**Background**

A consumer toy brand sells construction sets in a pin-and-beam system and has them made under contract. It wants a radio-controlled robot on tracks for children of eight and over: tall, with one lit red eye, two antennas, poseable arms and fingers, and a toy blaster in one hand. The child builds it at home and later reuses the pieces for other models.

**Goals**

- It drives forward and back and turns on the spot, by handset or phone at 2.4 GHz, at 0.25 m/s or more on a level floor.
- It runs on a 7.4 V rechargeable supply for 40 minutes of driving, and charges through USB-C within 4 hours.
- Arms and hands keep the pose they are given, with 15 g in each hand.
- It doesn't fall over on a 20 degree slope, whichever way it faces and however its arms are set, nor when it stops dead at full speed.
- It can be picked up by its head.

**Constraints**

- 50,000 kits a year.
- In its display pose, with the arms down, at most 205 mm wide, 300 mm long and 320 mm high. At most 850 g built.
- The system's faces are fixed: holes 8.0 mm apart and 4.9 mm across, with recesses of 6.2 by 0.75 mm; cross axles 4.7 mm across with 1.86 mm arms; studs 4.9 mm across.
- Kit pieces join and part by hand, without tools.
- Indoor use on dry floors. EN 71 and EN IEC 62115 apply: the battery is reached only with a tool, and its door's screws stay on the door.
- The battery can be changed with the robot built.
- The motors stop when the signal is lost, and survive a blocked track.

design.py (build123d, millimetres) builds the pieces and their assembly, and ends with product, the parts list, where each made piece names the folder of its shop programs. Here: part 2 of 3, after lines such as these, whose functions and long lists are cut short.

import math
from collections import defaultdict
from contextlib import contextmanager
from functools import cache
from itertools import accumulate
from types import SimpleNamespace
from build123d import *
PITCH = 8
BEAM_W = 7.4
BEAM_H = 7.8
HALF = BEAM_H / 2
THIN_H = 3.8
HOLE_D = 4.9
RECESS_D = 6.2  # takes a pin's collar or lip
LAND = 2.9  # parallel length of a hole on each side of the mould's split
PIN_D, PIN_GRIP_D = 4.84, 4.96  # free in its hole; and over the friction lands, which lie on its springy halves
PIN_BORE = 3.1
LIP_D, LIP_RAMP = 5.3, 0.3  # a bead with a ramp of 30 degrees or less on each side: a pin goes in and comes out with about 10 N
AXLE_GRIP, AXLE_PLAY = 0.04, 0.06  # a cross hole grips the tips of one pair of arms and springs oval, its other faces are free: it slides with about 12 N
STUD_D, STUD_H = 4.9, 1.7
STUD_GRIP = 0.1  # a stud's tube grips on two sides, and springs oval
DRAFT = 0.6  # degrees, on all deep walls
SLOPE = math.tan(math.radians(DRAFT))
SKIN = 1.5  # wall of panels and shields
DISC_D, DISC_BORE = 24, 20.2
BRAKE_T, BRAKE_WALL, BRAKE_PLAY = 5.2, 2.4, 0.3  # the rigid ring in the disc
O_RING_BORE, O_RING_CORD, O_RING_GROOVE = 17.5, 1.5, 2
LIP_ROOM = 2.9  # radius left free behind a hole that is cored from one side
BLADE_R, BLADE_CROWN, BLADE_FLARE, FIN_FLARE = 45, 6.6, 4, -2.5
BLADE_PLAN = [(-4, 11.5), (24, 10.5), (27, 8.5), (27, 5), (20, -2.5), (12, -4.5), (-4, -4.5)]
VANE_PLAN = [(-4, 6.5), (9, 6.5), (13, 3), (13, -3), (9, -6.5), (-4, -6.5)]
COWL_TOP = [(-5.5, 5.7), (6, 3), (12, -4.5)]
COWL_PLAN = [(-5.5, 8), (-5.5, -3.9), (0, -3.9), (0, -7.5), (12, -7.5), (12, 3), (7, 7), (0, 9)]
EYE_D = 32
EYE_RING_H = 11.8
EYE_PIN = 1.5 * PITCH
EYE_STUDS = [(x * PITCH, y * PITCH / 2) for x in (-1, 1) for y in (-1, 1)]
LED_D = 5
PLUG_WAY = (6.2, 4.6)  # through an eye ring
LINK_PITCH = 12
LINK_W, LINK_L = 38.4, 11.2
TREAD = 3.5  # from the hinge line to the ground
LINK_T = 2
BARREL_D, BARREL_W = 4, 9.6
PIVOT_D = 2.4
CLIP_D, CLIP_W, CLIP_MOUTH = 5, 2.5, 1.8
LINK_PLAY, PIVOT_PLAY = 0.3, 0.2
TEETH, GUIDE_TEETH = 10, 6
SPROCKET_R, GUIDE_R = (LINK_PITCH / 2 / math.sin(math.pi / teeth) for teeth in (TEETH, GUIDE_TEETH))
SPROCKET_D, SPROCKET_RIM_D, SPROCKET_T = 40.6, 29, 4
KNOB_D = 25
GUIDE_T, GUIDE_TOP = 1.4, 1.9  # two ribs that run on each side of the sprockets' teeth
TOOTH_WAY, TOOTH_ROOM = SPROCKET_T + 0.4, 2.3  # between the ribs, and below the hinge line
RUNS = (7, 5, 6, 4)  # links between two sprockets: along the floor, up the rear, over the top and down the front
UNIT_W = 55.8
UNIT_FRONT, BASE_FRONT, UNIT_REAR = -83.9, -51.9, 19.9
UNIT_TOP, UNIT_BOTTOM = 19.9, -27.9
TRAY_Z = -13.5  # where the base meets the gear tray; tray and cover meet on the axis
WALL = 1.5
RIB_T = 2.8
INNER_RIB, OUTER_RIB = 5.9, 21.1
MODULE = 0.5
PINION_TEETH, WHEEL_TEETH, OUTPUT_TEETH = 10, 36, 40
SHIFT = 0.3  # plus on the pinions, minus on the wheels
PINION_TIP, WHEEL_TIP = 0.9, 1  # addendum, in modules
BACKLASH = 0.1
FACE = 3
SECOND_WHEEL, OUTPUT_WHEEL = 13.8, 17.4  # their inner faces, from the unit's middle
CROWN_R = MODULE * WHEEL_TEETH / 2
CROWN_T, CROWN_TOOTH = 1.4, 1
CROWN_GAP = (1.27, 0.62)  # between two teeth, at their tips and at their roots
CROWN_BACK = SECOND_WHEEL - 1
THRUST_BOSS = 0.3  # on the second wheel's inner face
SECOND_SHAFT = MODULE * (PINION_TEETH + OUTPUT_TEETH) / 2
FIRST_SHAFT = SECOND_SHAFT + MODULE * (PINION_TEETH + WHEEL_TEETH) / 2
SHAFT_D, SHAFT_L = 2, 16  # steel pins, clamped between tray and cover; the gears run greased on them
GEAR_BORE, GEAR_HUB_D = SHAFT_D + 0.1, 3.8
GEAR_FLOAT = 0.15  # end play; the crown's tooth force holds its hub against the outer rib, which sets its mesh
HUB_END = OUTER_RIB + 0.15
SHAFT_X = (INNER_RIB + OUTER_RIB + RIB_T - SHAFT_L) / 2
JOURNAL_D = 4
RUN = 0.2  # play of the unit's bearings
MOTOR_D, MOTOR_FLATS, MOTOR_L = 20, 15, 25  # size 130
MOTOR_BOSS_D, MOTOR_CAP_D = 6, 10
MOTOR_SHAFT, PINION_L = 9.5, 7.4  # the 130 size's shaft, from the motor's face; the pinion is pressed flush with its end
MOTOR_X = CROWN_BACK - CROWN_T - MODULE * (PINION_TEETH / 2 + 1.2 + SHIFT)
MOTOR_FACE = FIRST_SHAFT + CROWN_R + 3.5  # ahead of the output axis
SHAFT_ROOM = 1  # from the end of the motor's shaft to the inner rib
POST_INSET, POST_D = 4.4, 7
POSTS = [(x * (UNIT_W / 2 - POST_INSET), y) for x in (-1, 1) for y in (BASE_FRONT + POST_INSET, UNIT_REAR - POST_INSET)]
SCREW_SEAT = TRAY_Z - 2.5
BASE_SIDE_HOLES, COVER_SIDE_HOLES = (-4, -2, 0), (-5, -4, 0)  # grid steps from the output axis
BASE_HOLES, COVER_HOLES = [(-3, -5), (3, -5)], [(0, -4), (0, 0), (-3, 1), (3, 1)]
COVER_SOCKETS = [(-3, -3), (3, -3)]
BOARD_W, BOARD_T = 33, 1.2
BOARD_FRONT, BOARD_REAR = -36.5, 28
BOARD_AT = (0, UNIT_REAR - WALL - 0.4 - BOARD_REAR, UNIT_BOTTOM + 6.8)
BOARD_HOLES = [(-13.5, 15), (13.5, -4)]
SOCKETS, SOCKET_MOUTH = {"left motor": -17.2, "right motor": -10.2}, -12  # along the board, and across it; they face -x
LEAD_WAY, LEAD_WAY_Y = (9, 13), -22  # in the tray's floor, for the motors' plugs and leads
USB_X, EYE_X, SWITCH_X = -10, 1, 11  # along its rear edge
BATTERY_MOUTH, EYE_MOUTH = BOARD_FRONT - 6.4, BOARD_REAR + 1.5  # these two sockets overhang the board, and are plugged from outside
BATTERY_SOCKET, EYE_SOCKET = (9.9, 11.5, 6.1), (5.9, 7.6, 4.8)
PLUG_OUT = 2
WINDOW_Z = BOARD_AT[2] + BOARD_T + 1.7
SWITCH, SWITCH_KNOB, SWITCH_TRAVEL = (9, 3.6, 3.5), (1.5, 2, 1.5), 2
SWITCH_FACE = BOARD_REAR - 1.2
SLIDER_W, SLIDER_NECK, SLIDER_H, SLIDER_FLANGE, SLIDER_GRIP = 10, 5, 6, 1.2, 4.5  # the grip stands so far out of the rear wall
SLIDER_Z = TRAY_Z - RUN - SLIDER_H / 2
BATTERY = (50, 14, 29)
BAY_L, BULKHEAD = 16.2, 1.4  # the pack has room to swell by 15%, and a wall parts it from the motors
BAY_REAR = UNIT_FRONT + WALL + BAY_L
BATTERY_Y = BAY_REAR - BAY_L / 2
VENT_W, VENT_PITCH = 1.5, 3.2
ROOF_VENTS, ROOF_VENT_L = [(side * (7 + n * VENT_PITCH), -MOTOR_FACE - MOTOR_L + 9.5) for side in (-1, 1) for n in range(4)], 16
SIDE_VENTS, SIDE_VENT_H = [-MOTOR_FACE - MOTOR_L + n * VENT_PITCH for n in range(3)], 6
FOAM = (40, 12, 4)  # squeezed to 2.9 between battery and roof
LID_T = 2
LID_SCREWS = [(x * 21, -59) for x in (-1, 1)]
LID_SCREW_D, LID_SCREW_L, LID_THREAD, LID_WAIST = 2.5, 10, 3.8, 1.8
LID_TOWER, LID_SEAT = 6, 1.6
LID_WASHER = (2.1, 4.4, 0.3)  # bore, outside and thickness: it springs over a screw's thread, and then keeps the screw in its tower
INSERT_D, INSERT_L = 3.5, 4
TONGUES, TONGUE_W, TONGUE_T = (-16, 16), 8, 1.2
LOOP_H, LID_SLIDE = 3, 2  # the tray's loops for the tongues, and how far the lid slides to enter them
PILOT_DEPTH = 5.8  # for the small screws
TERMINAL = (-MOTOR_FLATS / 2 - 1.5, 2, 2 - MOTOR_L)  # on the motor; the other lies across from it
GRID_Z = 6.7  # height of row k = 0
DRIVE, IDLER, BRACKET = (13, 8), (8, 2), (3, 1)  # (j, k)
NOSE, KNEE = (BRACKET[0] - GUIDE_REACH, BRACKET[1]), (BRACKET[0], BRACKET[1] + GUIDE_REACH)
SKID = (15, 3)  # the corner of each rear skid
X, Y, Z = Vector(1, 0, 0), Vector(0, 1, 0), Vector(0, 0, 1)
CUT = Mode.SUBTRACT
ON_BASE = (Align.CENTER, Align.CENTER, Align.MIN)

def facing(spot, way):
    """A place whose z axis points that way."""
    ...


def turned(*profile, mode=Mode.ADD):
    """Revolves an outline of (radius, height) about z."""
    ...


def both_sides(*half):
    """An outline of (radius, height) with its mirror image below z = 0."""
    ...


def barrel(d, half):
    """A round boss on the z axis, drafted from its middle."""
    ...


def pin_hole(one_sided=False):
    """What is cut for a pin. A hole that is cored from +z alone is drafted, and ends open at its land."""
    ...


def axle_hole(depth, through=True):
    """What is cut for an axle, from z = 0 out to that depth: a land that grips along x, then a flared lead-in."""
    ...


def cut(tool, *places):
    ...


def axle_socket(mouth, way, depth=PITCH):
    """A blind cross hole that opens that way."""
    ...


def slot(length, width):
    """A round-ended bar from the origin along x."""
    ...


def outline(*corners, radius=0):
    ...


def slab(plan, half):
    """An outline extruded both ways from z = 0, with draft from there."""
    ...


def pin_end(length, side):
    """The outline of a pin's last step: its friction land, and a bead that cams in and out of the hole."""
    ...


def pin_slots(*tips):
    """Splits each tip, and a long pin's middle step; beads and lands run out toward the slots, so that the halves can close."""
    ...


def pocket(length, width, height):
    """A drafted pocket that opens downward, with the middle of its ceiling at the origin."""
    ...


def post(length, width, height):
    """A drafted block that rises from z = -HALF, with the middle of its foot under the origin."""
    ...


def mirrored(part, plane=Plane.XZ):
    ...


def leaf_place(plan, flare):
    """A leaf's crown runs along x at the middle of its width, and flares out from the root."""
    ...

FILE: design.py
def leaf(plan, flare=BLADE_FLARE):
    """A curved leaf with two grooves, on a square boss."""
    place = leaf_place(plan, flare)
    tip = max(x for x, y in plan)
    with BuildPart() as curve:
        with BuildSketch(Plane.YZ):
            with Locations((0, -BLADE_R)):
                Circle(BLADE_R)
                Circle(BLADE_R - SKIN, mode=CUT)
            Rectangle(3 * PITCH, PITCH, mode=Mode.INTERSECT)
        extrude(amount=4 * PITCH, both=True)
        with BuildSketch(Plane.XY.offset(-0.4)):
            with Locations((tip * 0.3, 1.8), (tip * 0.42, -1.8)):
                SlotOverall(tip * 0.55, 0.9)
        extrude(amount=1, mode=CUT)
    with BuildPart() as part:
        add(place * curve.part)
        extrude(outline(*plan), 3 * PITCH, both=True, mode=Mode.INTERSECT)
        with BuildPart() as root:
            add(post(BEAM_W - 0.2, BEAM_W + 0.1, 2 * PITCH))
            with Locations(place * Pos(0, 0, -BLADE_R) * Rot(0, 90, 0)):
                Cylinder(BLADE_R - 1, 4 * PITCH, mode=Mode.INTERSECT)
    return part.part


@cache
def blade(flare):
    with BuildPart() as part:
        add(leaf(BLADE_PLAN, flare))
        cut(axle_hole(HALF + 0.1), facing((0, 0, 0), Y))
    return part.part


def make_blade_left():
    return blade(BLADE_FLARE)


def make_blade_right():
    return mirrored(make_blade_left())


def make_fin_left():
    """A blade that droops onto the pod."""
    return blade(FIN_FLARE)


def make_fin_right():
    return mirrored(make_fin_left())


def make_vane():
    """The short leaf of an antenna, with its cross hole along it."""
    with BuildPart() as vane:
        add(leaf(VANE_PLAN))
        cut(axle_hole(HALF), facing((0, 0, 0), X))
    return vane.part


def cowl_arc(inset):
    """Three points of the cowl's outer face, or of one that far inside it."""
    return [(x, z - inset * steep) for (x, z), steep in zip(COWL_TOP, (1, 1.2, 1.9))]


def cowl_face(inset=0):
    """All that lies under that face."""
    start, middle, end = cowl_arc(inset)
    with BuildSketch(Plane.XZ) as section:
        with BuildLine():
            ThreePointArc(start, middle, end)
            Polyline(end, (end[0], -3 * PITCH), (start[0], -3 * PITCH), start)
        make_face()
    return extrude(section.sketch, 2 * PITCH, both=True, mode=Mode.PRIVATE)


@cache
def make_cowl_left():
    with BuildPart() as cowl:
        add(cowl_face())
        add(cowl_face(SKIN), mode=CUT)
        extrude(Pos(0, 0, COWL_TOP[-1][1] - 0.4) * outline(*COWL_PLAN), 2 * PITCH, dir=Z, mode=Mode.INTERSECT)
        with BuildPart():
            add(post(BEAM_W - 0.4, BEAM_W - 0.2, 2 * PITCH))
            add(cowl_face(SKIN / 2), mode=Mode.INTERSECT)
        axle_socket((0, 0, -HALF), -Z, 6.2)
    return cowl.part


def make_cowl_right():
    return mirrored(make_cowl_left())


# ---------------------------------------------------------------- eye and clear trim

@cache
def stud_socket(depth):
    with BuildPart() as socket:
        Cylinder(STUD_D / 2 + AXLE_PLAY, depth, align=ON_BASE)
        Box(0.8 * STUD_D, PITCH, depth, align=ON_BASE, mode=Mode.INTERSECT)
        Cylinder((STUD_D - STUD_GRIP) / 2, depth, align=ON_BASE)
    return socket.part


def make_eye_ring():
    """A round brick on the z axis: studs in front, and behind them their tubes, two pin holes and a lamp seat."""
    r, floor = EYE_D / 2, EYE_RING_H - SKIN
    with BuildPart() as ring:
        turned((r - SKIN, 0), (r - 0.3, 0), (r - 0.03, 0.3), (r, 1), (r - 0.15, EYE_RING_H - 0.3), (r - 0.45, EYE_RING_H), (0, EYE_RING_H), (0, floor), (r - SKIN - 0.15, floor))
        with BuildPart():
            for side in (-1, 1):
                extrude(Pos(0, side * EYE_PIN) * Rot(0, 0, side * 90) * slot(PITCH, PITCH), floor, taper=-DRAFT)
            Cylinder(r - 0.5, floor, align=ON_BASE, mode=Mode.INTERSECT)
        for side in (-1, 1):
            extrude(Pos(side * PITCH, -PITCH / 2) * Rot(0, 0, 90) * slot(PITCH, BEAM_W - 0.4), floor, taper=-DRAFT)
        with Locations(*EYE_STUDS):
            add(stud_socket(STUD_H + 0.3), mode=CUT)
            with Locations((0, 0, STUD_H + 0.3)):
                Cone(STUD_D / 2 - 0.3, STUD_D / 2 - 0.4, floor - STUD_H - 0.3, align=ON_BASE, mode=CUT)
            with Locations((0, 0, EYE_RING_H)):
                Cylinder(STUD_D / 2, STUD_H, align=ON_BASE)
        for y in (-EYE_PIN, EYE_PIN):
            cut(pin_hole(), (0, y, HALF + 0.1))
            with Locations((0, y, BEAM_H)):
                Cone(RECESS_D / 2 + 0.04, RECESS_D / 2 + 0.1, HALF + 0.2, align=ON_BASE, mode=CUT)
        with BuildSketch(Plane.XY.offset(floor)):  # a keyhole: the lamp's seat, and a way for its plug
            Circle(LED_D / 2 + 0.05)
            Rectangle(3.2, PITCH / 2, align=(Align.CENTER, Align.MAX))
            with Locations((0, -3 - PLUG_WAY[1] / 2)):
                RectangleRounded(*PLUG_WAY, 0.5)
        extrude(amount=SKIN, mode=CUT)
        with Locations((0, 0, EYE_RING_H / 2)), GridLocations(EYE_D, 0, 2, 1):
            Box(0.6, 0.5, EYE_RING_H, mode=CUT)  # the seam along each side
    return ring.part


def make_lens():
    """A dish whose rim stands on the eye ring, with a tube for each stud."""
    r, rim, rise, wall = EYE_D / 2, 2.6, 6.2, 1.8
    with BuildPart() as lens:
        with BuildSketch(Plane.XZ):
            with BuildLine():
                Polyline((0, rim + rise), (0, rim + rise - wall))
                TangentArc((0, rim + rise - wall), (r - SKIN, rim - 1.7), tangent=(1, 0))
                Polyline((r - SKIN, rim - 1.7), (r - SKIN, 0), (r, 0), (r, rim), (r - 1, rim))
                TangentArc((0, rim + rise), (r - 1, rim), tangent=(1, 0))
            make_face()
        revolve(axis=Axis.Z)
        with BuildPart() as tubes:
            with Locations(*EYE_STUDS):
                Cone(BEAM_W / 2 - 0.2, BEAM_W / 2 - 0.1, PITCH, align=ON_BASE)
                add(stud_socket(STUD_H + 1), mode=CUT)
            with PolarLocations(0, 4):  # ribs from the rim inward
                add(Pos(r - 3.6, 0, 2.2) * Rot(180, 0, 0) * pocket(5, 1.1, PITCH))
            turned((0, 0), (r - 1.2, 0), (r - 1.2, rim - 0.6), (0.75 * r, rim + 1.7), (r / 2, rim + rise - 2.2), (0, rim + rise - 0.6), mode=Mode.INTERSECT)
    return lens.part


def make_red_stud():
    """A round plate with a hollow stud in front and a friction pin behind; opaque acetal, so that the pin springs"""
    with BuildPart() as stud:
        plate_and_stud = [(HALF, 0), (HALF, 2.8), (STUD_D / 2, 2.8), (STUD_D / 2, 4.5), (1.4, 4.5), (1.4, 2), (0, 2)]
        turned((0, 0), (PIN_BORE / 2, 0), *pin_end(PITCH, -1)[::-1], (PIN_D / 2, 0), *plate_and_stud)
        pin_slots(-PITCH)
    return stud.part


def make_red_flower():
    """A round plate with petals and a cross hole."""
    with BuildPart() as flower:
        with BuildSketch():
            Circle(4.4)
            with PolarLocations(4.2, 6):
                Circle(1.5)
        extrude(amount=1.3, both=True)
        Cylinder(BEAM_W / 2, THIN_H)
        cut(axle_hole(THIN_H / 2 + 0.1), (0, 0))
    return flower.part


def make_red_tip():
    """A crystal in the xy plane that leans up along y, and thins to a point, from a socket along x."""
    rim = [(-HALF, -HALF), (HALF + 1.4, -HALF), (HALF + 1.4, 2), (11.5, 9), (9.5, 19.5), (-2, 16.5), (-4, 12), (-9, 10.5), (-9, HALF + 0.5), (-HALF, HALF + 0.5)]
    with BuildPart() as tip:
        add(slab(outline(*rim), BEAM_W / 2))
        for side in (-1, 1):
            extrude(Plane.YZ * outline((11, side * HALF), (20.5, side * 0.4), (20.5, side * HALF)), 2 * PITCH, both=True, mode=CUT)
            extrude(Pos(0, 0, side * 0.9) * outline((-7.5, 5.9), (7, 5.9), (9.8, 9.4), (8.7, 15.6), (-1, 15.2), (-3, 10.7), (-7.5, 9.3)), LAND, dir=Z * side, mode=CUT)
        with BuildSketch():  # ribs across the hollows
            with Locations((3, 8.4), (3.6, 10.8)):
                Rectangle(1.5 * PITCH, 1)
        extrude(amount=1.9, both=True)
        axle_socket((-HALF, 0, 0), -X, BEAM_H)
    return tip.part


def make_orange_cap():
    """A drum on a ringed neck, with a socket for the axle's end."""
    r, neck, height = PITCH, 4, 11.8
    with BuildPart() as cap:
        ring = [(r - 0.3, 0), (r - 0.3, 1.4), (r - 0.9, 1.7), (r - 0.9, neck)]
        turned((0, 0), *ring, (r, neck), (r - 0.1, height - 0.3), (r - 0.4, height), (r - 1.1, height), (r - 1.3, height - 0.3), (0, height - 0.3))
        turned((BEAM_W / 2, 0), (r - 1.9, 0), (r - 2, height - SKIN), (BEAM_W / 2 + 0.1, height - SKIN), mode=CUT)
        axle_socket((0, 0, 0), -Z, 3.9)
        Cone(1.25, 1.1, height - SKIN, align=ON_BASE, mode=CUT)
    return cap.part


# ---------------------------------------------------------------- wheels and track

def spoked_wheel(rim, web_r, spokes, half):
    """A rim of that outline round a solid hub, joined by a pierced web."""
    with BuildPart() as wheel:
        turned(*rim)
        with BuildSketch():
            Circle(web_r + 0.3)
            with PolarLocations((web_r + BEAM_W / 2) / 2, spokes):
                Circle((web_r - BEAM_W / 2) / 2 - 1, mode=CUT)
        extrude(amount=0.6, both=True)
        barrel(BEAM_W, half)
    return wheel.part


def notched_disc(d, pitch_r, teeth):
    with BuildSketch() as disc:
        Circle(d / 2)
        with PolarLocations(pitch_r, teeth):
            Circle(BARREL_D / 2 + 0.25, mode=CUT)
            Polygon((-0.6, -2.15), (2, -3.1), (2, 3.1), (-0.6, 2.15), align=None, mode=CUT)
    return disc.sketch


def make_sprocket():
    r, half = SPROCKET_RIM_D / 2, PITCH - 0.1
    rim = [(r, 0), (r - 0.1, half), (r - 1.1, half), (r - 1.2, 0), (r - 1.1, -half), (r - 0.1, -half)]
    with BuildPart() as sprocket:
        with BuildSketch():
            add(notched_disc(SPROCKET_D, SPROCKET_R, TEETH))
            Circle(r - 0.7, mode=CUT)
        extrude(amount=SPROCKET_T / 2 - 0.1, both=True)
        add(spoked_wheel(rim, r - 1.2, 6, half))
        cut(axle_hole(half + 0.1), (0, 0))
    return sprocket.part


def make_knob():
    """The kit's six-tooth sprocket, cored out from behind; it also leads the front of each track."""
    teeth, half = notched_disc(KNOB_D, GUIDE_R, GUIDE_TEETH), SPROCKET_T / 2 - 0.1
    with BuildPart() as knob:
        extrude(teeth, half, both=True)
        extrude(Pos(0, 0, -half) * offset(teeth, -1.1, mode=Mode.PRIVATE), 2 * half - 1.2, dir=Z, mode=CUT)
        turned((6.8, half - 0.5), (6.8, HALF - 0.1), (5.4, HALF - 0.1), (5.4, half - 0.5))
        barrel(BEAM_W, HALF)
        cut(axle_hole(HALF + 0.1), (0, 0))
    return knob.part


def make_tail_rim():
    """A thin-walled tyre rim 30 across and 20 wide."""
    r, half = 15.1, 9.9
    outer = [(r - 3, 0), (r - 3, 4.6), (r - 0.6, 4.9), (r - 0.6, 6), (r - 1.8, 6.2), (r - 1.8, 8.5), (r, 8.7), (r, half)]
    inner = [(r - 2.75, half), (r - 2.8, 5.8), (r - 3.95, 5.6), (r - 4.05, 0)]
    side = outer + inner
    with BuildPart() as rim:
        add(spoked_wheel(side + [(x, -z) for x, z in reversed(side) if z], r - 4.05, 6, HALF))
        cut(axle_hole(HALF + 0.1), (0, 0))
    return rim.part


def make_hub_cap():
    """A small grooved wheel with a spoked face."""
    r, half = 8.6, 5.9
    with BuildPart() as cap:
        turned(*both_sides((r - 1.2, 0), (r - 1.2, 0.9), (r, 1.1), (r, 2.2), (r - 0.9, 2.4), (r - 0.9, half - 1.4), (r, half - 1.2), (r, half), (0, half)))
        for side in (-1, 1):
            with BuildSketch(Plane.XY.offset(side * 0.7)):
                Circle(r - 2.3)
                Circle(BEAM_W / 2 - 0.1, mode=CUT)
                with PolarLocations(0, 5, 0, 180):
                    Rectangle(2 * r, 1.05, mode=CUT)
            extrude(amount=half, dir=Z * side, taper=-DRAFT, mode=CUT)
        cut(axle_hole(half + 0.1), (0, 0))
    return cap.part


def make_shoulder_disc():
    """A dished pulley, hollow toward -z, where its bore turns on the brake's O-ring."""
    r, bore = DISC_D / 2, DISC_BORE / 2
    with BuildPart() as disc:
        turned((0, HALF), (r - 1, HALF - 0.5), (r, HALF - 1), (r, 0.7), (r - 0.8, 0.4), (r - 0.8, -0.4), (r, -0.7), (r, -HALF), (bore + 0.4, -HALF), (bore, 0.9 - HALF), (bore - 0.1, HALF - 2), (BEAM_W / 2 + 0.1, HALF - 1.7), (BEAM_W / 2, -HALF), (0, -HALF))
        cut(axle_hole(HALF + 0.1), (0, 0))
    return disc.part


def make_brake_ring():
    """A grooved ring round the disc's hub; a peg one step off its axis sits in the side beam and takes the torque"""
    r, half, root, groove = DISC_BORE / 2 - BRAKE_PLAY, BRAKE_T / 2, O_RING_BORE / 2, O_RING_GROOVE / 2
    bore, peg = BEAM_W / 2 + 0.15, 6
    with BuildPart() as ring:
        outside = [(r, -half), (r, -groove), (root, -groove), (root, groove), (r, groove), (r, half - 0.5), (r - 0.5, half)]
        turned((bore, -half), *outside, (r - BRAKE_WALL + 0.1, half), (r - BRAKE_WALL, SKIN - half), (bore, SKIN - half))
        with Locations(Pos(PITCH, 0, -half) * Rot(180, 0, 0)):
            Cone(PIN_GRIP_D / 2, PIN_D / 2 - 0.02, peg, align=ON_BASE)
            Cone(1.1, 1.2, peg, align=ON_BASE, mode=CUT)
    return ring.part


def make_track_link():
    """Hinge lines along x at z = 0, tread below: a barrel with two pivots toward +y, two clips toward -y."""
    hinge, clip = LINK_PITCH / 2, BARREL_W / 2 + LINK_PLAY
    reach = clip + CLIP_W
    with BuildPart() as link:
        with BuildSketch(Plane.XY.offset(-TREAD)):
            RectangleRounded(LINK_W, LINK_L, 0.8)
            with Locations((0, -hinge)):
                Rectangle(2 * clip, BARREL_D + 2 * LINK_PLAY, mode=CUT)
            with Locations((0, hinge)), GridLocations(2 * clip + CLIP_W, 0, 2, 1):
                Rectangle(CLIP_W + 2 * LINK_PLAY, CLIP_D + LINK_PLAY, mode=CUT)
            with Locations((0, hinge - 0.5)):
                Rectangle(BARREL_W, 2.6)
            with GridLocations(2 * PITCH, 0, 2, 1):
                Circle(HOLE_D / 2, mode=CUT)
        extrude(amount=LINK_T)
        with BuildSketch(Plane.XY.offset(-TREAD)):  # the tread's pockets
            with GridLocations(LINK_W - 8.6, 4.9, 2, 2):
                Rectangle(6.6, 3.9)
        extrude(amount=0.9, mode=CUT)
        with BuildSketch(Plane.XY.offset(-TREAD)):
            with GridLocations(0, 3.2, 1, 2):
                Rectangle(2 * PITCH - 3, 2.2)
            with GridLocations(2 * PITCH, 0, 2, 1):
                Circle(RECESS_D / 2 + 0.7, mode=CUT)
                Circle(RECESS_D / 2)
        extrude(amount=0.4, mode=CUT)
        with BuildSketch(Plane.XZ):  # its bevelled ends
            for side in (-1, 1):
                Polygon(*[(side * (LINK_W / 2 + x), z - TREAD) for x, z in ((-1.2, 0), (0.1, 0), (0.1, 0.9))][::side], align=None)
        extrude(amount=LINK_L, both=True, mode=CUT)
        with Locations((0, 0, -TOOTH_ROOM)):
            Box(TOOTH_WAY - 0.1, LINK_L - 3.2, TOOTH_ROOM, align=ON_BASE, mode=CUT)
        with BuildSketch(Plane.XY.offset(LINK_T - TREAD)):
            with Locations((0, 1.1)), GridLocations(TOOTH_WAY + GUIDE_T, 0, 2, 1):
                Rectangle(GUIDE_T, 9)
        extrude(amount=GUIDE_TOP + TREAD - LINK_T, taper=3)
        with Locations((0, hinge - BARREL_D / 4, -BARREL_D / 4)):
            Box(BARREL_W, BARREL_D / 2, BARREL_D / 2)
        with Locations(facing((0, hinge, 0), X)):
            Cylinder(BARREL_D / 2, BARREL_W)
            Cylinder(PIVOT_D / 2, 2 * reach)
        for x in (clip, -reach):
            with BuildSketch(Plane.YZ.offset(x)):
                with Locations((-hinge, 0)):
                    Circle(CLIP_D / 2)
                    with Locations((0, -TREAD)):
                        Rectangle(CLIP_D / 2, TREAD, align=(Align.MIN, Align.MIN))
                    Circle((PIVOT_D + PIVOT_PLAY) / 2, mode=CUT)
                    Polygon((-CLIP_MOUTH / 2, 0), (CLIP_MOUTH / 2, 0), (CLIP_MOUTH / 2, 1.3), (PIVOT_D / 2 + 0.2, 2.6), (-PIVOT_D / 2 - 0.2, 2.6), (-CLIP_MOUTH / 2, 1.3), align=None, mode=CUT)
            extrude(amount=CLIP_W)
    return link.part


# ---------------------------------------------------------------- drive unit

def gear_outline(teeth, shift):
    """Involute teeth of 20 degrees, the first on the x axis; each flank is an arc through three of its points."""
    pitch_r, angle = MODULE * teeth / 2, math.radians(20)
    base, root, tip = pitch_r * math.cos(angle), pitch_r - MODULE * (1.25 - shift), pitch_r + MODULE * (shift + (PINION_TIP if shift > 0 else WHEEL_TIP))
    thick = MODULE * (math.pi / 2 + 2 * shift * math.tan(angle)) - BACKLASH / 2

    def point(r, side, n):
        lean = math.acos(min(base / r, 1))
        half = thick / 2 / pitch_r + math.tan(angle) - angle - math.tan(lean) + lean
        turn = 2 * math.pi * n / teeth + side * half
        return r * math.cos(turn), r * math.sin(turn)

    foot = max(base, root)
    with BuildSketch() as sketch:
        with BuildLine():
            for n in range(teeth):
                for side in (-1, 1):
                    ThreePointArc(*[point(r, side, n) for r in (foot, (foot + tip) / 2, tip)])
                    if root < foot:
                        Line(point(root, side, n), point(foot, side, n))
                Line(point(tip, -1, n), point(tip, 1, n))
                Line(point(root, 1, n), point(root, -1, n + 1))
        make_face()
    return sketch.sketch


def gear_bore(d, start, end):
    """A bore on z with a lead-in at each end."""
    r = d / 2
    turned((0, start), (r + 0.15, start), (r, start + 0.3), (r, end - 0.3), (r + 0.15, end), (0, end), mode=CUT)


def make_pinion():
    """Its plain hub ends flush with the motor's shaft."""
    with BuildPart() as pinion:
        extrude(gear_outline(PINION_TEETH, SHIFT), FACE + 0.4)
        Cylinder(GEAR_HUB_D / 2, PINION_L, align=ON_BASE)
        gear_bore(SHAFT_D - 0.06, 0, PINION_L)
    return pinion.part


def make_crown_gear():
    """A disc under z = 0 with its teeth toward -z and a pinion above, on a hub that reaches from rib to rib."""
    root, hub = -CROWN_T, GEAR_HUB_D / 2
    start, end = INNER_RIB + RIB_T - 0.25 + GEAR_FLOAT - CROWN_BACK, HUB_END - CROWN_BACK
    with BuildPart() as gear:
        rim = [(CROWN_R + 0.9, 0), (CROWN_R + 0.9, root - CROWN_TOOTH), (CROWN_R - 0.1, root - CROWN_TOOTH), (CROWN_R - 0.1, root), (CROWN_R - 0.5, root + 0.3)]
        turned((0, end), (hub - 0.05, end), (hub + 0.05, 0), *rim, (hub + 0.5, root + 0.3), (hub + 0.3, start), (0, start))
        tips, roots = (gap / 2 for gap in CROWN_GAP)
        gap = extrude(Plane.YZ.offset(CROWN_R) * outline((-roots, root), (-tips, root - CROWN_TOOTH), (tips, root - CROWN_TOOTH), (roots, root)), 1.5, both=True, mode=Mode.PRIVATE)
        with PolarLocations(0, WHEEL_TEETH):
            add(gap, mode=CUT)
        extrude(gear_outline(PINION_TEETH, SHIFT), SECOND_WHEEL + FACE + 0.2 - CROWN_BACK)
        gear_bore(GEAR_BORE, start, end)
    return gear.part


def make_compound_gear():
    """The wheel on z = 0 with its pinion above; a boss below and a hub above run against the ribs."""
    end = HUB_END - SECOND_WHEEL
    with BuildPart() as gear:
        extrude(gear_outline(WHEEL_TEETH, -SHIFT), FACE)
        extrude(Pos(0, 0, FACE) * gear_outline(PINION_TEETH, SHIFT), OUTPUT_WHEEL - SECOND_WHEEL + 0.2)
        turned((0, -THRUST_BOSS), (3.6, -THRUST_BOSS), (3.8, 0), (GEAR_HUB_D / 2, 0), (GEAR_HUB_D / 2, end), (0, end))
        gear_bore(GEAR_BORE, -THRUST_BOSS, end)
    return gear.part


def make_output_gear():
    """About z, which is measured from the unit's middle: a journal, the wheel, and a hub with a cross socket."""
    face, shoulder, end = OUTPUT_WHEEL, INNER_RIB + RIB_T + RUN, UNIT_W / 2
    with BuildPart() as gear:
        extrude(Pos(0, 0, face) * gear_outline(OUTPUT_TEETH, -SHIFT), FACE)
        turned((0, INNER_RIB + 0.3), (JOURNAL_D / 2 - 0.3, INNER_RIB + 0.3), (JOURNAL_D / 2, INNER_RIB + 0.6), (JOURNAL_D / 2, shoulder), (2.5, shoulder), (2.6, face), (0, face))
        turned((0, face), (BEAM_W / 2 + 1, face), (BEAM_W / 2 + 0.9, end - WALL - RUN), (BEAM_W / 2, end - WALL - RUN), (BEAM_W / 2, end), (0, end))
        turned((BEAM_W / 2 + 1.1, face + FACE), (BEAM_W / 2 + 1.2, face + 1.3), (8, face + 1.3), (8.1, face + FACE), mode=CUT)
        axle_socket((0, 0, end), Z, PITCH - 0.1)
    return gear.part


def tub(front, floor, rim):
    """An open box from that front to the unit's rear, and from its floor to its rim, which lies above or below it."""
    way = Z if floor > rim else -Z
    with BuildPart() as box:
        for inset, radius, mode in ((0, 2.5, Mode.ADD), (WALL, 1, CUT)):
            with BuildSketch(Plane((0, (front + UNIT_REAR) / 2, rim))):
                RectangleRounded(UNIT_W - 2 * inset, UNIT_REAR - front - 2 * inset, radius)
            extrude(amount=abs(floor - rim) - inset, dir=way, taper=DRAFT, mode=mode)
    return box.part


def rib(x0, x1, y0, y1, top, foot):
    """A wall with these sizes at its top, drafted down (or up) to its foot."""
    with BuildSketch(Plane.XY.offset(top)) as plan:
        with Locations(((x0 + x1) / 2, (y0 + y1) / 2)):
            Rectangle(abs(x1 - x0), abs(y1 - y0))
    return extrude(plan.sketch, abs(foot - top), dir=Z if foot > top else -Z, taper=-DRAFT, mode=Mode.PRIVATE)


def pillar(spots, d, top, foot, mode=Mode.ADD):
    """Round bosses, d across at their top and drafted toward their foot."""
    height = abs(foot - top)
    with Locations(*[facing((x, y, top), Z if foot > top else -Z) for x, y in spots]):
        Cone(d / 2, d / 2 + SLOPE * height, height, align=ON_BASE, mode=mode)


def along_x(d, x0, x1, y, mode=Mode.ADD):
    with Locations(facing((x0, y, 0), X)):
        Cylinder(d / 2, x1 - x0, align=ON_BASE, mode=mode)


def motor_section(play=0):
    with BuildSketch() as section:
        Circle(MOTOR_D / 2 + play)
        Rectangle(MOTOR_FLATS + 2 * play, 2 * MOTOR_D, mode=Mode.INTERSECT)
    return section.sketch


def train_ribs(foot):
    """The ribs that bear the left motor and gear train, from the axis to that floor, and their mirror image."""
    nose, tail, flank = -MOTOR_FACE, -MOTOR_FACE - MOTOR_L, MOTOR_X + MOTOR_FLATS / 2
    with BuildPart() as ribs:
        add(rib(INNER_RIB + 0.2, INNER_RIB + RIB_T - 0.2, nose + MOTOR_SHAFT + SHAFT_ROOM, 4.5, 0, foot))
        add(rib(INNER_RIB + 1, SECOND_WHEEL - THRUST_BOSS - GEAR_FLOAT + 0.05, 2.3 - SECOND_SHAFT, 3.8 - SECOND_SHAFT, 0, foot))  # keeps the second wheel off the crown
        add(rib(OUTER_RIB + 0.2, OUTER_RIB + RIB_T - 0.2, -FIRST_SHAFT - 3, -SECOND_SHAFT + 3, 0, foot))
        add(rib(2, flank - 1, nose + 0.25, nose + 1.65, 0, foot))
        add(rib(2, flank - 1, tail - 1.65, tail - 0.25, 0, foot))
        add(rib(flank + 0.2, flank + 1.6, nose - 6, nose - 1, 0, foot))  # keeps the motor from turning
        for y in (-FIRST_SHAFT, -SECOND_SHAFT):
            along_x(SHAFT_D, SHAFT_X - RUN, SHAFT_X + SHAFT_L + RUN, y, CUT)
        along_x(JOURNAL_D + RUN, 0, OUTER_RIB, 0, CUT)
        for d, y in ((MOTOR_BOSS_D, nose + 1), (MOTOR_CAP_D, tail - 1)):
            with Locations(facing((MOTOR_X, y, 0), Y)):
                Cylinder(d / 2, 3, mode=CUT)
    return [ribs.part, mirrored(ribs.part, Plane.YZ)]

def side_holes(steps, z, floor):
    """Pin holes in both side walls, each in a low block on the floor or roof."""
    inner = 3 * PITCH - LAND
    top = z + math.copysign(HALF - 0.2, z - floor)
    for side in (-1, 1):
        for j in steps:
            add(rib(side * inner, side * (UNIT_W / 2 - 1), j * PITCH - BEAM_W / 2, j * PITCH + BEAM_W / 2, top, floor))
        cut(pin_hole(True), *[facing((side * 3 * PITCH, j * PITCH, z), X * side) for j in steps])
        cut(Rot(180 * (z > 0), 0, 0) * Pos(0, 0, -LIP_ROOM) * Rot(180, 0, 0) * pocket(1.3, 2 * LIP_ROOM, PITCH), *[(side * (inner - 0.6), j * PITCH, z) for j in steps])


def end_holes(spots, z, floor, rim):
    """Pin holes through the floor or roof, each in a tube, with room for the pin's lip from there to the rim."""
    spots, out = [(i * PITCH, j * PITCH) for i, j in spots], Z if floor > z else -Z
    inner = z - out.Z * LAND
    pillar(spots, BEAM_W - 0.2, inner, floor)
    cut(pin_hole(True), *[facing((x, y, z), out) for x, y in spots])
    pillar(spots, LIP_D + 0.1, inner, rim - out.Z, CUT)


def posts(d, top, floor, front):
    """The screws' posts, each joined fully to the walls beside it."""
    pillar(POSTS, d, top, floor)
    for x, y in POSTS:
        side, end = math.copysign(UNIT_W / 2 - 1, x), min((front + 1, UNIT_REAR - 1), key=lambda wall: abs(wall - y))
        if abs(end - y) < POST_INSET:
            add(rib(x - math.copysign(d / 2 - 0.1, x), side, y, end, top, floor))
            add(rib(x, side, y + math.copysign(d / 2 - 0.1, y - end), end, top, floor))
        else:
            add(rib(x, side, y - d / 2 + 0.1, y + d / 2 - 0.1, top, floor))


def rear_windows(play=0):
    """For a USB-C plug's body and the eye's socket."""
    with BuildSketch(Plane.XZ.offset(-UNIT_REAR)) as windows:
        with Locations((USB_X, WINDOW_Z)):
            RectangleRounded(12.5 + play, 6.6 + play, 2)
        with Locations((EYE_X, BOARD_AT[2] + BOARD_T + EYE_SOCKET[2] / 2)):
            RectangleRounded(EYE_SOCKET[0] + 0.8 + play, EYE_SOCKET[2] + 0.8 + play, 0.5)
    return extrude(windows.sketch, WALL + 0.2, both=True, mode=Mode.PRIVATE)


def pilots(spots, mouth, way):
    """Blind holes for the small screws, which go in that way."""
    with Locations(*[facing((x, y, mouth), way) for x, y in spots]):
        Cone(0.89, 0.82, PILOT_DEPTH, align=ON_BASE, mode=CUT)


def make_unit_base():
    """Holds the board, and takes the four screws' heads."""
    floor, board = UNIT_BOTTOM + WALL - 0.3, Vector(BOARD_AT)
    stands = [(board.X + x, board.Y + y) for x, y in BOARD_HOLES]
    with BuildPart() as base:
        add(tub(BASE_FRONT, UNIT_BOTTOM, TRAY_Z))
        posts(POST_D + 1, TRAY_Z, floor, BASE_FRONT)
        pillar(stands, 4.8, board.Z, floor)
        pillar([(-x, y) for x, y in stands], 3, board.Z, floor)
        side_holes(BASE_SIDE_HOLES, -3 * PITCH, floor)
        end_holes(BASE_HOLES, -3 * PITCH, floor, TRAY_Z)
        pillar(POSTS, 5.9, SCREW_SEAT, UNIT_BOTTOM - 0.1, CUT)
        with Locations(*[(x, y, TRAY_Z) for x, y in POSTS]):
            Cylinder(1.6, PITCH, mode=CUT)
            Cylinder(2.85, 2.2, mode=CUT)  # seat for the tray's spigot
        pilots(stands, board.Z, -Z)
        add(rear_windows(), mode=CUT)
        notch = BATTERY_SOCKET[0] / 2 + 0.4
        add(rib(-notch, notch, BASE_FRONT - 1, BASE_FRONT + WALL + 1, board.Z + BOARD_T - 0.4, 0), mode=CUT)
        way = (SLIDER_NECK + SWITCH_TRAVEL) / 2
        add(rib(SWITCH_X - way, SWITCH_X + way, UNIT_REAR - WALL - 1, UNIT_REAR + 1, SLIDER_Z - SLIDER_H / 2 - RUN, 0), mode=CUT)
    return base.part


def make_switch_slider():
    """About the rear wall's outer face: a flange on each side of the wall, a grip outside, and a slot below for the switch's knob."""
    inside, outside = -WALL - RUN - 0.05, RUN
    half = [
        (SLIDER_W / 2, inside - SLIDER_FLANGE), (SLIDER_W / 2, inside), (SLIDER_NECK / 2, inside), (SLIDER_NECK / 2, outside),
        (SLIDER_W / 2, outside), (SLIDER_W / 2, outside + SLIDER_FLANGE), (1.3, outside + SLIDER_FLANGE), (0.9, SLIDER_GRIP),
    ]
    knob_end, knob_top = BOARD_AT[1] + SWITCH_FACE + SWITCH_KNOB[1] - UNIT_REAR, WINDOW_Z + SWITCH_KNOB[2] / 2 - SLIDER_Z
    with BuildPart() as slider:
        add(slab(outline(*half, *[(-x, y) for x, y in reversed(half)]), SLIDER_H / 2))
        with Locations((0, knob_end + RUN, knob_top + RUN)):
            Box(SWITCH_KNOB[0] + 0.1, PITCH, SLIDER_H, align=(Align.CENTER, Align.MAX, Align.MAX), mode=CUT)
    return slider.part


def bulkhead(floor):
    """The wall between the battery's bay and the motors."""
    add(rib(1 - UNIT_W / 2, UNIT_W / 2 - 1, BAY_REAR, BAY_REAR + BULKHEAD, 0, floor))


def tongue_ways():
    """The windows in the tray's loops."""
    with BuildSketch(Plane.XZ.offset(-UNIT_FRONT)) as windows:
        with Locations(*[(x, TRAY_Z) for x in TONGUES]):
            Rectangle(TONGUE_W + 2 * RUN, TONGUE_T + RUN, align=(Align.CENTER, Align.MAX))
    return extrude(windows.sketch, WALL + 0.1, both=True, mode=Mode.PRIVATE)


def make_unit_tray():
    """The lower half of the gear case, with air inlets beside the motors; the battery's bay in front is open below."""
    floor = TRAY_Z + WALL - 0.3
    with BuildPart() as tray:
        add(tub(UNIT_FRONT, TRAY_Z, 0))
        add(train_ribs(floor))
        posts(POST_D - 0.4, 0, floor, UNIT_FRONT)
        with Locations(*POSTS):
            with Locations((0, 0, 0.4), (0, 0, TRAY_Z - 0.4)):
                Cylinder(2.75, 1.2)
            with Locations((0, 0, TRAY_Z - 1)):
                Cone(1.6, 1.75, 2 - TRAY_Z, align=ON_BASE, mode=CUT)
        along_x(BEAM_W + RUN, UNIT_W / 2 - WALL - 1, UNIT_W, 0, CUT)
        along_x(BEAM_W + RUN, -UNIT_W, WALL + 1 - UNIT_W / 2, 0, CUT)
        bulkhead(floor)
        pillar(LID_SCREWS, 2 * INSERT_D, TRAY_Z + INSERT_L + 2.4, floor)
        with Locations(*[(x, y, TRAY_Z) for x, y in LID_SCREWS]):
            Cylinder(INSERT_D / 2 - 0.02, INSERT_L, align=ON_BASE, mode=CUT)
            Cylinder(LID_SCREW_D / 2 + 0.2, INSERT_L + 1.2, align=ON_BASE, mode=CUT)
        with BuildSketch(Plane.XY.offset(TRAY_Z)):
            with Locations((0, LEAD_WAY_Y)):
                RectangleRounded(*LEAD_WAY, 1.5)
            with Locations((0, BATTERY_Y)):
                RectangleRounded(BATTERY[0] + 2, BAY_L - 0.3, 0.5)
        extrude(amount=WALL, mode=CUT)
        for x in TONGUES:
            add(rib(x - TONGUE_W / 2 - 2.2, x + TONGUE_W / 2 + 2.2, UNIT_FRONT + 0.2, UNIT_FRONT + WALL, TRAY_Z - LOOP_H, TRAY_Z))
        add(tongue_ways(), mode=CUT)
        for y in SIDE_VENTS:
            add(rib(-UNIT_W, UNIT_W, y - VENT_W / 2, y + VENT_W / 2, -SIDE_VENT_H, 0) - Box(UNIT_W - 3 * WALL, 4 * UNIT_W, UNIT_W, mode=Mode.PRIVATE), mode=CUT)
    return tray.part


def make_battery_lid():
    """A plate under the bay: two tongues in front, a tower for each captive screw behind, and a duct for the battery's lead."""
    front, rear, under_side = UNIT_FRONT + WALL + RUN, BASE_FRONT - LID_SLIDE - RUN, TRAY_Z - LID_T
    half, floor = BATTERY_SOCKET[0] / 2 + 1, BOARD_AT[2] + BOARD_T - 0.4
    with BuildPart() as lid:
        with BuildSketch(Plane.XY.offset(TRAY_Z)):
            with Locations((0, (front + rear) / 2)):
                RectangleRounded(UNIT_W - 1, rear - front, 2)
        extrude(amount=-LID_T)
        tongue = outline((front + 1, TRAY_Z), (UNIT_FRONT + 0.1, TRAY_Z), (UNIT_FRONT + 0.1, TRAY_Z - TONGUE_T + 0.3), (UNIT_FRONT + 0.5, TRAY_Z - TONGUE_T), (front + 1, TRAY_Z - TONGUE_T))
        for x in TONGUES:
            extrude(Plane.YZ.offset(x) * tongue, TONGUE_W / 2, both=True)
        pillar(LID_SCREWS, 7.4, TRAY_Z - LID_TOWER, under_side)
        pillar(LID_SCREWS, LID_WASHER[1] - 0.04, TRAY_Z - LID_TOWER + LID_SEAT, TRAY_Z, CUT)
        with Locations(*[(x, y, TRAY_Z - LID_TOWER) for x, y in LID_SCREWS]):
            Cylinder((LID_SCREW_D + RUN) / 2, LID_SEAT, align=ON_BASE, mode=CUT)
        for wall, top, end, mode in ((WALL, under_side, rear, Mode.ADD), (0, TRAY_Z, rear + 1, CUT)):
            ramp = [(BATTERY_Y - 2 - wall, top), (BATTERY_Y - 1.9 - wall, under_side - 1 - wall), (BATTERY_Y + 12 - wall / 4, floor - wall), (end, floor - wall), (end, top)]
            with BuildPart(mode=mode):
                extrude(Plane.YZ * outline(*ramp), PITCH, both=True)
                add(rib(-half - wall, half + wall, front, 0, floor - wall, TRAY_Z), mode=Mode.INTERSECT)
    return lid.part


def make_unit_cover():
    floor = UNIT_TOP - WALL + 0.3
    with BuildPart() as cover:
        add(tub(UNIT_FRONT, UNIT_TOP, 0))
        add(train_ribs(floor))
        posts(POST_D, 0, floor, UNIT_FRONT)
        bulkhead(floor)
        with BuildSketch(Plane.XY.offset(UNIT_TOP)):  # air outlets over the motors
            with Locations(*ROOF_VENTS):
                SlotOverall(ROOF_VENT_L, VENT_W, rotation=90)
        extrude(amount=-WALL, mode=CUT)
        side_holes(COVER_SIDE_HOLES, 2 * PITCH, floor)
        end_holes(COVER_HOLES, 2 * PITCH, floor, 0)
        pillar([(i * PITCH, j * PITCH) for i, j in COVER_SOCKETS], BEAM_W - 0.2, UNIT_TOP - PITCH - 1.2, floor)
        for i, j in COVER_SOCKETS:
            axle_socket((i * PITCH, j * PITCH, UNIT_TOP), Z, PITCH - 0.1)
        with Locations(*POSTS):
            Cylinder(2.85, 2.2, mode=CUT)
            Cone(1.22, 1.04, 17.5, align=ON_BASE, mode=CUT)
        along_x(BEAM_W + RUN, UNIT_W / 2 - WALL - 1, UNIT_W, 0, CUT)
        along_x(BEAM_W + RUN, -UNIT_W, WALL + 1 - UNIT_W / 2, 0, CUT)
    return cover.part


def make_board():
    with BuildPart() as board:
        with BuildSketch():
            with Locations((0, (BOARD_FRONT + BOARD_REAR) / 2)):
                Rectangle(BOARD_W, BOARD_REAR - BOARD_FRONT)
            with Locations(*BOARD_HOLES):
                Circle(1.2, mode=CUT)
        extrude(amount=BOARD_T)
    return board.part


# ---------------------------------------------------------------- bought parts

def make_motor_can():
    """130 size; the shaft leaves the front face at z = 0."""
    with BuildPart() as can:
        extrude(motor_section(), -MOTOR_L)
        turned((0, -MOTOR_L - 2), (MOTOR_CAP_D / 2, -MOTOR_L - 2), (MOTOR_CAP_D / 2, -MOTOR_L), (MOTOR_BOSS_D / 2, -MOTOR_L), (MOTOR_BOSS_D / 2, 1.6), (0, 1.6))
        x, y, z = TERMINAL
        with Locations((x, y, z), (x, -y, z)):
            Box(2, 1.5, 0.3, align=(Align.MIN, Align.CENTER, Align.CENTER))
        with Locations((0, 0, 1 - MOTOR_L)):
            Cylinder(SHAFT_D / 2 + 0.03, MOTOR_L + 1, align=ON_BASE, mode=CUT)
    return can.part


def make_motor_rotor():
    with BuildPart() as rotor:
        with Locations((0, 0, 1.1 - MOTOR_L)):
            Cylinder(SHAFT_D / 2, MOTOR_L + MOTOR_SHAFT - 1.1, align=ON_BASE)
    return rotor.part


def make_gear_shaft():
    with BuildPart() as shaft:
        Cylinder(SHAFT_D / 2, SHAFT_L, align=ON_BASE)
        chamfer(shaft.edges().filter_by(GeomType.CIRCLE), 0.2)
    return shaft.part


def tapping_screw(d, length, head_d, head_h):
    with BuildPart() as screw:
        turned((0, -length), (0.1 * d, -length), (d / 2, 0.8 * d - length), (d / 2, 0), (head_d / 2, 0), (head_d / 2, 0.58 * head_h), (head_d / 3, head_h), (0, head_h))
        with Locations((0, 0, head_h)):
            Box(d, d / 4, head_h, mode=CUT)
            Box(d / 4, d, head_h, mode=CUT)
    return screw.part


def make_case_screw():
    return tapping_screw(2.9, 25, 5.5, 2.4)


def make_board_screw():
    return tapping_screw(2.2, 6.5, 4.2, 1.8)


def make_lid_screw():
    """A captive pan-head screw: only its tip is threaded."""
    r, waist_r, thread = LID_SCREW_D / 2, LID_WAIST / 2, LID_THREAD - LID_SCREW_L
    with BuildPart() as screw:
        turned((0, -LID_SCREW_L), (r - 0.3, -LID_SCREW_L), (r, 0.3 - LID_SCREW_L), (r, thread), (waist_r, thread), (waist_r, 0), (2 * r, 0), (2 * r, 0.9), (1.45, 2.1), (0, 2.1))
        with Locations((0, 0, 2.1)):
            Box(2 * r, r / 2, 2.1, mode=CUT)
            Box(r / 2, 2 * r, 2.1, mode=CUT)
    return screw.part


def make_lid_washer():
    bore, outside, thick = LID_WASHER
    with BuildPart() as washer:
        turned((bore / 2, 0), (outside / 2, 0), (outside / 2, thick), (bore / 2, thick))
    return washer.part


def make_lid_insert():
    with BuildPart() as insert:
        turned((LID_SCREW_D / 2, 0), (INSERT_D / 2, 0), (INSERT_D / 2, -INSERT_L), (LID_SCREW_D / 2, -INSERT_L))
    return insert.part


def make_shoulder_oring():
    with BuildPart() as ring:
        Torus((O_RING_BORE + O_RING_CORD) / 2, O_RING_CORD / 2)
    return ring.part


def make_switch_body():
    """A slide switch whose face on the knob's side is at y = 0."""
    with BuildPart() as body:
        Box(*SWITCH, align=(Align.CENTER, Align.MAX, Align.MIN))
        with Locations((0, 0, SWITCH[2] / 2)):
            Box(SWITCH_KNOB[0] + SWITCH_TRAVEL, 2.2, SWITCH_KNOB[2] + 0.1, mode=CUT)
    return body.part


def make_switch_knob():
    with BuildPart() as knob:
        with Locations((0, -1, SWITCH[2] / 2)):
            Box(SWITCH_KNOB[0], SWITCH_KNOB[1] + 1, SWITCH_KNOB[2], align=(Align.CENTER, Align.MIN, Align.CENTER))
    return knob.part


def make_battery_foam():
    with BuildPart() as foam:
        Box(*FOAM, align=ON_BASE)
    return foam.part


def make_battery():
    with BuildPart() as pack:
        Box(*BATTERY, align=ON_BASE)
        fillet(pack.edges().filter_by(Axis.X), 2)
    return pack.part


def side_socket(width, depth, height):
    """A side-entry socket whose mouth, at y = 0, faces +y, with its keyed plug in it."""
    with BuildPart() as socket:
        Box(width, depth, height, align=(Align.CENTER, Align.MAX, Align.MIN))
        with Locations((0, 0, height / 2)):
            Box(width - 0.2, 2 * PLUG_OUT, height - 1.2)
        with Locations((0, 0, height)):
            Box(1.4, depth, 1, mode=CUT)
    return socket.part


def make_battery_socket():
    """JST XH, three ways at 2.5: plus, minus and the pack's thermistor."""
    return side_socket(*BATTERY_SOCKET)


def make_eye_socket():
    """JST PH, two ways at 2.0."""
    return side_socket(*EYE_SOCKET)


def make_lead_socket():
    return make_eye_socket()


def make_eye_lamp():
    with BuildPart() as led:
        turned((0, 0), (2.9, 0), (2.9, 1), (LED_D / 2, 1), (LED_D / 2, 6.1), (0, 6.1))
        with Locations((0, 0, 6.1)):
            Sphere(LED_D / 2)
        with Locations((0, 0, -2)):
            Box(3, 0.5, 4)
    return led.part


# ---------------------------------------------------------------- the building instructions

places, bodies = defaultdict(list), defaultdict(list)
order, joins, joints, stops, couples = [], [], [], [], []
now = SimpleNamespace(body="chassis", frame=Pos(0, 0, GRID_Z), steps=order)
SIDES, OTHER = {"left": 1, "right": -1}, {"left": "right", "right": "left"}


def point(spot):
    """A spot of the grid in hand, in the product's millimetres."""
    return (now.frame * Pos(Vector(spot) * PITCH)).position


def direction(way):
    return (Location((0, 0, 0), now.frame.orientation) * Pos(way)).position


def step(copies, way, travel):
    now.steps.append({"put": copies, "from": [round(v, 4) for v in direction(way)], "travel": travel})


def copy_of(name, place):
    places[name].append(now.frame * place)
    bodies[now.body].append(f"{name}-{len(places[name])}")
    return bodies[now.body][-1]


def fit(name, place, way, travel=1.5 * PITCH):
    """The next step: one piece comes to its place from that way."""
    copy = copy_of(name, place)
    step([copy], way, travel)
    return copy


def on_grid(spot, up, along=None):
    return facing(Vector(spot) * PITCH, up) if along is None else Location(Plane(Vector(spot) * PITCH, x_dir=along, z_dir=up))


def put(name, spot, up, along=None, way=None, travel=2.5 * PITCH):
    """A piece on the grid, its z axis up and its x axis along; it comes from up unless a way is given."""
    return fit(name, on_grid(spot, up, along), way or up, travel)


def put_angle(name, corner, long, short, way):
    return put(name, corner, long.cross(short), long, way)


def pins(name, way, *holes, long_end_first=False):
    """Pins pushed into these holes from that way, up to their collars."""
    copies = [copy_of(name, on_grid(Vector(hole) + way / 2, -way if long_end_first else way) * Rot(0, 0, 90)) for hole in holes]
    step(copies, way, (2.25 if long_end_first else 1.25) * PITCH)
    return copies


def put_axle(steps, colour, middle, way, along=None):
    return put(f"Axle {steps} {colour}", middle, way, along, travel=steps * PITCH + 2)


@contextmanager
def working_on(body=None, frame=None):
    before = now.body, now.frame
    now.body, now.frame = body or now.body, frame or now.frame
    yield
    now.body, now.frame = before


@contextmanager
def aside(name, way, travel=2.5 * PITCH, last=None):
    """What is built inside is put together first, and then comes as one from that way; last is a push that follows."""
    before, now.steps = now.steps, []
    yield
    before.append({"group": name, "steps": now.steps})
    now.steps = before
    if last:
        now.steps.append({"put": [f"@{name}"], "path": [list(direction(-last)), list(direction(way * travel))]})
    else:
        step([f"@{name}"], way, travel)


def hinge(name, on, spot, way=X, **more):
    joints.append({"name": name, "type": "hinge", "on": on, "moves": name, "at": list(point(spot)), "axis": list(direction(way)), **more})


def aimed(yaw, pitch, roll):
    return Rot(0, 0, yaw) * Rot(0, pitch, 0) * Rot(roll, 0, 0)


def crossing(a, ra, b, rb):
    """Of the two points that lie ra from a and rb from b, the one to the right of the line from a to b."""
    way, gap = (b - a).normalized(), (b - a).length
    along = (gap**2 + ra**2 - rb**2) / (2 * gap)
    return a + way * along + way.cross(Z) * math.sqrt(ra**2 - along**2)


@cache
def track_path():
    """The hinges of one track as (y, z), from the nose along the floor, and for each sprocket the angle of one of its notches."""
    idler, drive, knee, nose = (Vector(j * PITCH, GRID_Z + k * PITCH) for j, k in (IDLER, DRIVE, KNEE, NOSE))
    floor, rear, top, front = RUNS

    def wrapped(centre, first, teeth, links):
        return [centre + (first - centre).rotate(Axis.Z, math.copysign(n * 360 / teeth, links)) for n in range(abs(links) + 1)]

    def between(a, b, links):
        """The hinges of a run from a to b, which bows to its left if it is slack."""
        def bowed(bend):
            return [*accumulate((b - a).normalized().rotate(Axis.Z, bend * ((links - 1) / 2 - n)) * LINK_PITCH for n in range(links))]

        bend = min((n / 20 for n in range(200)), key=lambda bend: (a + bowed(bend)[-1] - b).length)
        return [a + way for way in bowed(bend)[:-1]]

    drop = idler.Y - TREAD
    on_idler = wrapped(idler, idler + Vector(math.sqrt(SPROCKET_R**2 - drop**2), -drop), TEETH, 1)
    on_drive = wrapped(drive, crossing(on_idler[-1], rear * LINK_PITCH, drive, SPROCKET_R), TEETH, 5)
    on_nose = wrapped(nose, crossing(nose, GUIDE_R, on_idler[0], floor * LINK_PITCH), GUIDE_TEETH, -2)[::-1]
    on_knee = wrapped(knee, crossing(knee, GUIDE_R, on_nose[0], front * LINK_PITCH), GUIDE_TEETH, -1)[::-1]
    wraps = {"idler": (idler, on_idler), "drive": (drive, on_drive), "knee guide": (knee, on_knee), "nose guide": (nose, on_nose)}
    hinges, last, notches = [], on_nose[-1], {}
    for (name, (centre, wrap)), links in zip(wraps.items(), RUNS):
        hinges += between(last, wrap[0], links) + wrap
        last, notches[name] = wrap[-1], math.degrees(math.atan2((wrap[0] - centre).Y, (wrap[0] - centre).X))
    return hinges, notches


def build_gear_train(side, s):
    """One motor and its three stages; the frame's z runs outward along the output axis and its x toward the motor."""
    turn = s * track_path()[1]["drive"]
    drive = f"{side} drive"
    with working_on(drive):
        driven = fit("Output gear", Rot(0, 0, turn), Z)
    hinge(drive, "chassis", (0, 0, 0), Z * s)
    follows, teeth = drive, OUTPUT_TEETH
    for name, kind, x, z in ((f"{side} second gear", "Compound gear", SECOND_SHAFT, SECOND_WHEEL), (f"{side} first gear", "Crown gear", FIRST_SHAFT, CROWN_BACK)):
        turn = 180 + 180 / PINION_TEETH - turn * teeth / PINION_TEETH
        with aside(name, X, 4):
            fit("Gear shaft", Pos(x, 0, SHAFT_X), Z)
            with working_on(name):
                gear = fit(kind, Pos(x, 0, z) * Rot(0, 0, turn), Z, SHAFT_L)
        hinge(name, "chassis", (x / PITCH, 0, SHAFT_X / PITCH), Z * s)
        couples.append({"follows": name, "drive": follows, "ratio": -teeth / PINION_TEETH, "between": [gear, driven]})
        follows, driven, teeth = name, gear, WHEEL_TEETH
    rotor, seat = f"{side} rotor", Location(Plane((MOTOR_FACE, 0, MOTOR_X), x_dir=-Z, z_dir=-X))
    with aside(f"{side} motor", X, PITCH):
        can = copy_of("Motor can", seat)
        with working_on(rotor):
            shaft = copy_of("Motor rotor", seat)
            step([can, shaft], Z, PITCH)
            pinion = fit("Pinion", seat * Pos(0, 0, MOTOR_SHAFT - PINION_L) * Rot(0, 0, turn * teeth / PINION_TEETH), -X)
    joins.append([shaft, pinion, "press"])
    hinge(rotor, "chassis", (MOTOR_FACE / PITCH, 0, MOTOR_X / PITCH), X * s)
    couples.append({"follows": rotor, "drive": follows, "ratio": -teeth / PINION_TEETH, "between": [pinion, driven]})


def build_drive_unit():
    """The factory closes it; board and gears are reached only once it is unpinned from the hull."""
    board = Pos(BOARD_AT)
    top, switch_on = board * Pos(0, 0, BOARD_T), SWITCH_X + SWITCH_TRAVEL / 2
    with working_on(frame=Pos(point((0, *DRIVE)))):
        base = fit("Unit base", Pos(), Z)
        with aside("board", Z, last=Y * 3.4):  # the rear sockets slide into their windows
            card = fit("Board", board, Z)
            sockets = [*[("Lead socket", Pos(SOCKET_MOUTH, y) * Rot(0, 0, 90)) for y in SOCKETS.values()], ("Eye socket", Pos(EYE_X, EYE_MOUTH)), ("Battery socket", Pos(0, BATTERY_MOUTH) * Rot(0, 0, 180))]
            for name, place in sockets:
                joins.append([fit(name, top * place, Z), card, "solder"])
            switch = copy_of("Switch body", top * Pos(SWITCH_X, SWITCH_FACE))
            with working_on("switch"):
                knob = copy_of("Switch knob", top * Pos(switch_on, SWITCH_FACE))
            step([switch, knob], Z, PITCH)
            joins.append([switch, card, "solder"])
        for hole in BOARD_HOLES:
            fit("Board screw", top * Pos(*hole), Z)
        with working_on("switch"):
            slider = fit("Switch slider grey", Pos(switch_on, UNIT_REAR, SLIDER_Z), Z)
        joints.append({"name": "switch", "type": "slide", "on": "chassis", "moves": "switch", "at": list(places["Switch slider grey"][0].position), "axis": list(X), "range": [-SWITCH_TRAVEL, 0], "holds_by": [switch, knob]})
        stops.extend({"joint": "switch", "at": at, "between": [slider, base]} for at in (-SWITCH_TRAVEL, 0))
        with aside("gear case", Z):  # its motors' leads hang out below, and are plugged in on the open board before it is set down
            tray = fit("Unit tray", Pos(), Z)
            for x, y in LID_SCREWS:
                joins.append([fit("Lid insert", Pos(x, y, TRAY_Z) * Rot(180, 0, 0), -Z), tray, "press"])
            for side, s in SIDES.items():
                with aside(f"{side} train", Z), working_on(frame=now.frame * Location(Plane((0, 0, 0), x_dir=-Y, z_dir=X * s))):
                    build_gear_train(side, s)
            with aside("cover", Z):
                cover = fit("Unit cover", Pos(), Z)
                joins.append([fit("Battery foam", Pos(0, BATTERY_Y, UNIT_TOP - WALL - FOAM[2]), -Z, 2.5 * PITCH), cover, "glue"])
        for x, y in POSTS:
            fit("Case screw", Pos(x, y, SCREW_SEAT) * Rot(180, 0, 0), -Z, 5 * PITCH)
        fit("Battery", Pos(0, BATTERY_Y, TRAY_Z), -Z, 4 * PITCH)  # it is changed from below, with the robot built, and drops out of its bay
        with aside("lid", -Z, 2 * PITCH, last=-Y * LID_SLIDE):
            lid = fit("Battery lid", Pos(), Z)
            for x, y in LID_SCREWS:
                joins.append([fit("Lid washer", Pos(x, y, TRAY_Z - LID_TOWER + LID_SEAT), Z), lid, "press"])
        for x, y in LID_SCREWS:
            fit("Lid screw", Pos(x, y, TRAY_Z - LID_TOWER) * Rot(180, 0, 0), -Z)


def build_chassis():
    """The hull round the drive unit."""
    pins("Long pin navy", -Z, (-3, 8, 5), (3, 8, 5))
    put("Cross beam 7 dark", (-3, 8, 4), -Z, X)
    put("Cross beam 7 blue", (-3, 8, 3), -Z, X)
    for s in SIDES.values():
        out = X * s
        pins("Pin black", out, (3 * s, 8, 10), (3 * s, 13, 5))
        pins("Long pin navy", out, (3 * s, 9, 5), (3 * s, 11, 5), (3 * s, 9, 10), (3 * s, 13, 10))
        put("Frame black", (4 * s, 5, 9), out, Y)
        put("Frame black", (4 * s, 11, 8), out, Z)
        pins("Pin black", out, (4 * s, 8, 8), (4 * s, 9, 8), (4 * s, 9, 6), (4 * s, 2, 10))
        put("Beam 2 black", (5 * s, 8, 8), out, Y)
        for j in (9, 11):
            put("Beam 5 black", (5 * s, j, 2), out, Z)  # the posts that carry the track rails
        # A skid, as tall robots of such kits have: it runs 3 clear of the floor, and stops the robot rearing after 3 degrees
        pins("Pin black", -out, (5 * s, 9, SKID[1]), (5 * s, 11, SKID[1]))
        put_angle("Angle beam 4x7 black", (4 * s, *SKID), -Y, -Z, -out)
        put("Beam 5 black", (5 * s, 9, 10), out, Y)
    put("Curved panel blue", (0, 1, 9), -Y, -X)
    for side, s in SIDES.items():
        out = X * s
        put("Stop pin black", (4.5 * s, 2, 7), out)
        pins("Pin navy", out, (4 * s, 2, 11))
        pins("Axle pin grey", out, (4 * s, 2, 8), (4 * s, 2, 9))
        put_angle("Angle beam 2x4 dark", (5 * s, 2, 11), Y, -Z, out)
        put(f"Side shield {side} dark", (5 * s, 2, 8), out, Y)
        pins("Axle pin navy", out, (4 * s, 7, 11))
        with aside(f"{side} side lamp", out):
            put("Axle connector blue", (6 * s, 7, 11), Z, -out)
            put_axle(4, "orange", (6 * s, 7, 9.25), -Z)
            put("Axle block grey", (6 * s, 7, 10), -Z, -out, travel=3.5 * PITCH)
            put("Half bush grey", (6 * s, 7, 9.25), -Z)
        pins("Axle pin navy", out, (4 * s, 12, 11))
        put(f"Rear guard {side} blue", (5 * s, 12, 11), Z, X, way=out)


def build_bumper():
    put("Flat panel blue", (0, 0, 1), Z, X)
    for side, s in SIDES.items():
        out = X * s
        pins("Long pin navy", out, (4 * s, -1, 1), (4 * s, 1, 1))
        with aside(f"{side} bumper end", out):
            put("Corner block blue", (5 * s, 0, 1), out, Y * s)
            put_axle(2, "black", (5 * s, 0, 0.875), Z)
            put("Thin link 2 blue", (5 * s, 0, 1.75), Z, -out)
            put("Axle connector black", (5 * s, 0, 0), -Z, -Y)
            put_axle(2, "black", (5 * s, -1.5, 0), -Y)
            put("Horn grey", (5 * s, -1.5, 0), -Y, X)
        pins("Pin black", -Y, (2 * s, -1, 1), (3 * s, -1, 1))
        put(f"Wing {OTHER[side]} blue", (5 * s, -2, 1), Z, -Y, way=-Y)
    put("Red stud", (0, -1.5, 1), -Y)


def clocked(wheel):
    """The way from a sprocket's axis to one of its notches."""
    return Y.rotate(Axis.X, track_path()[1][wheel])
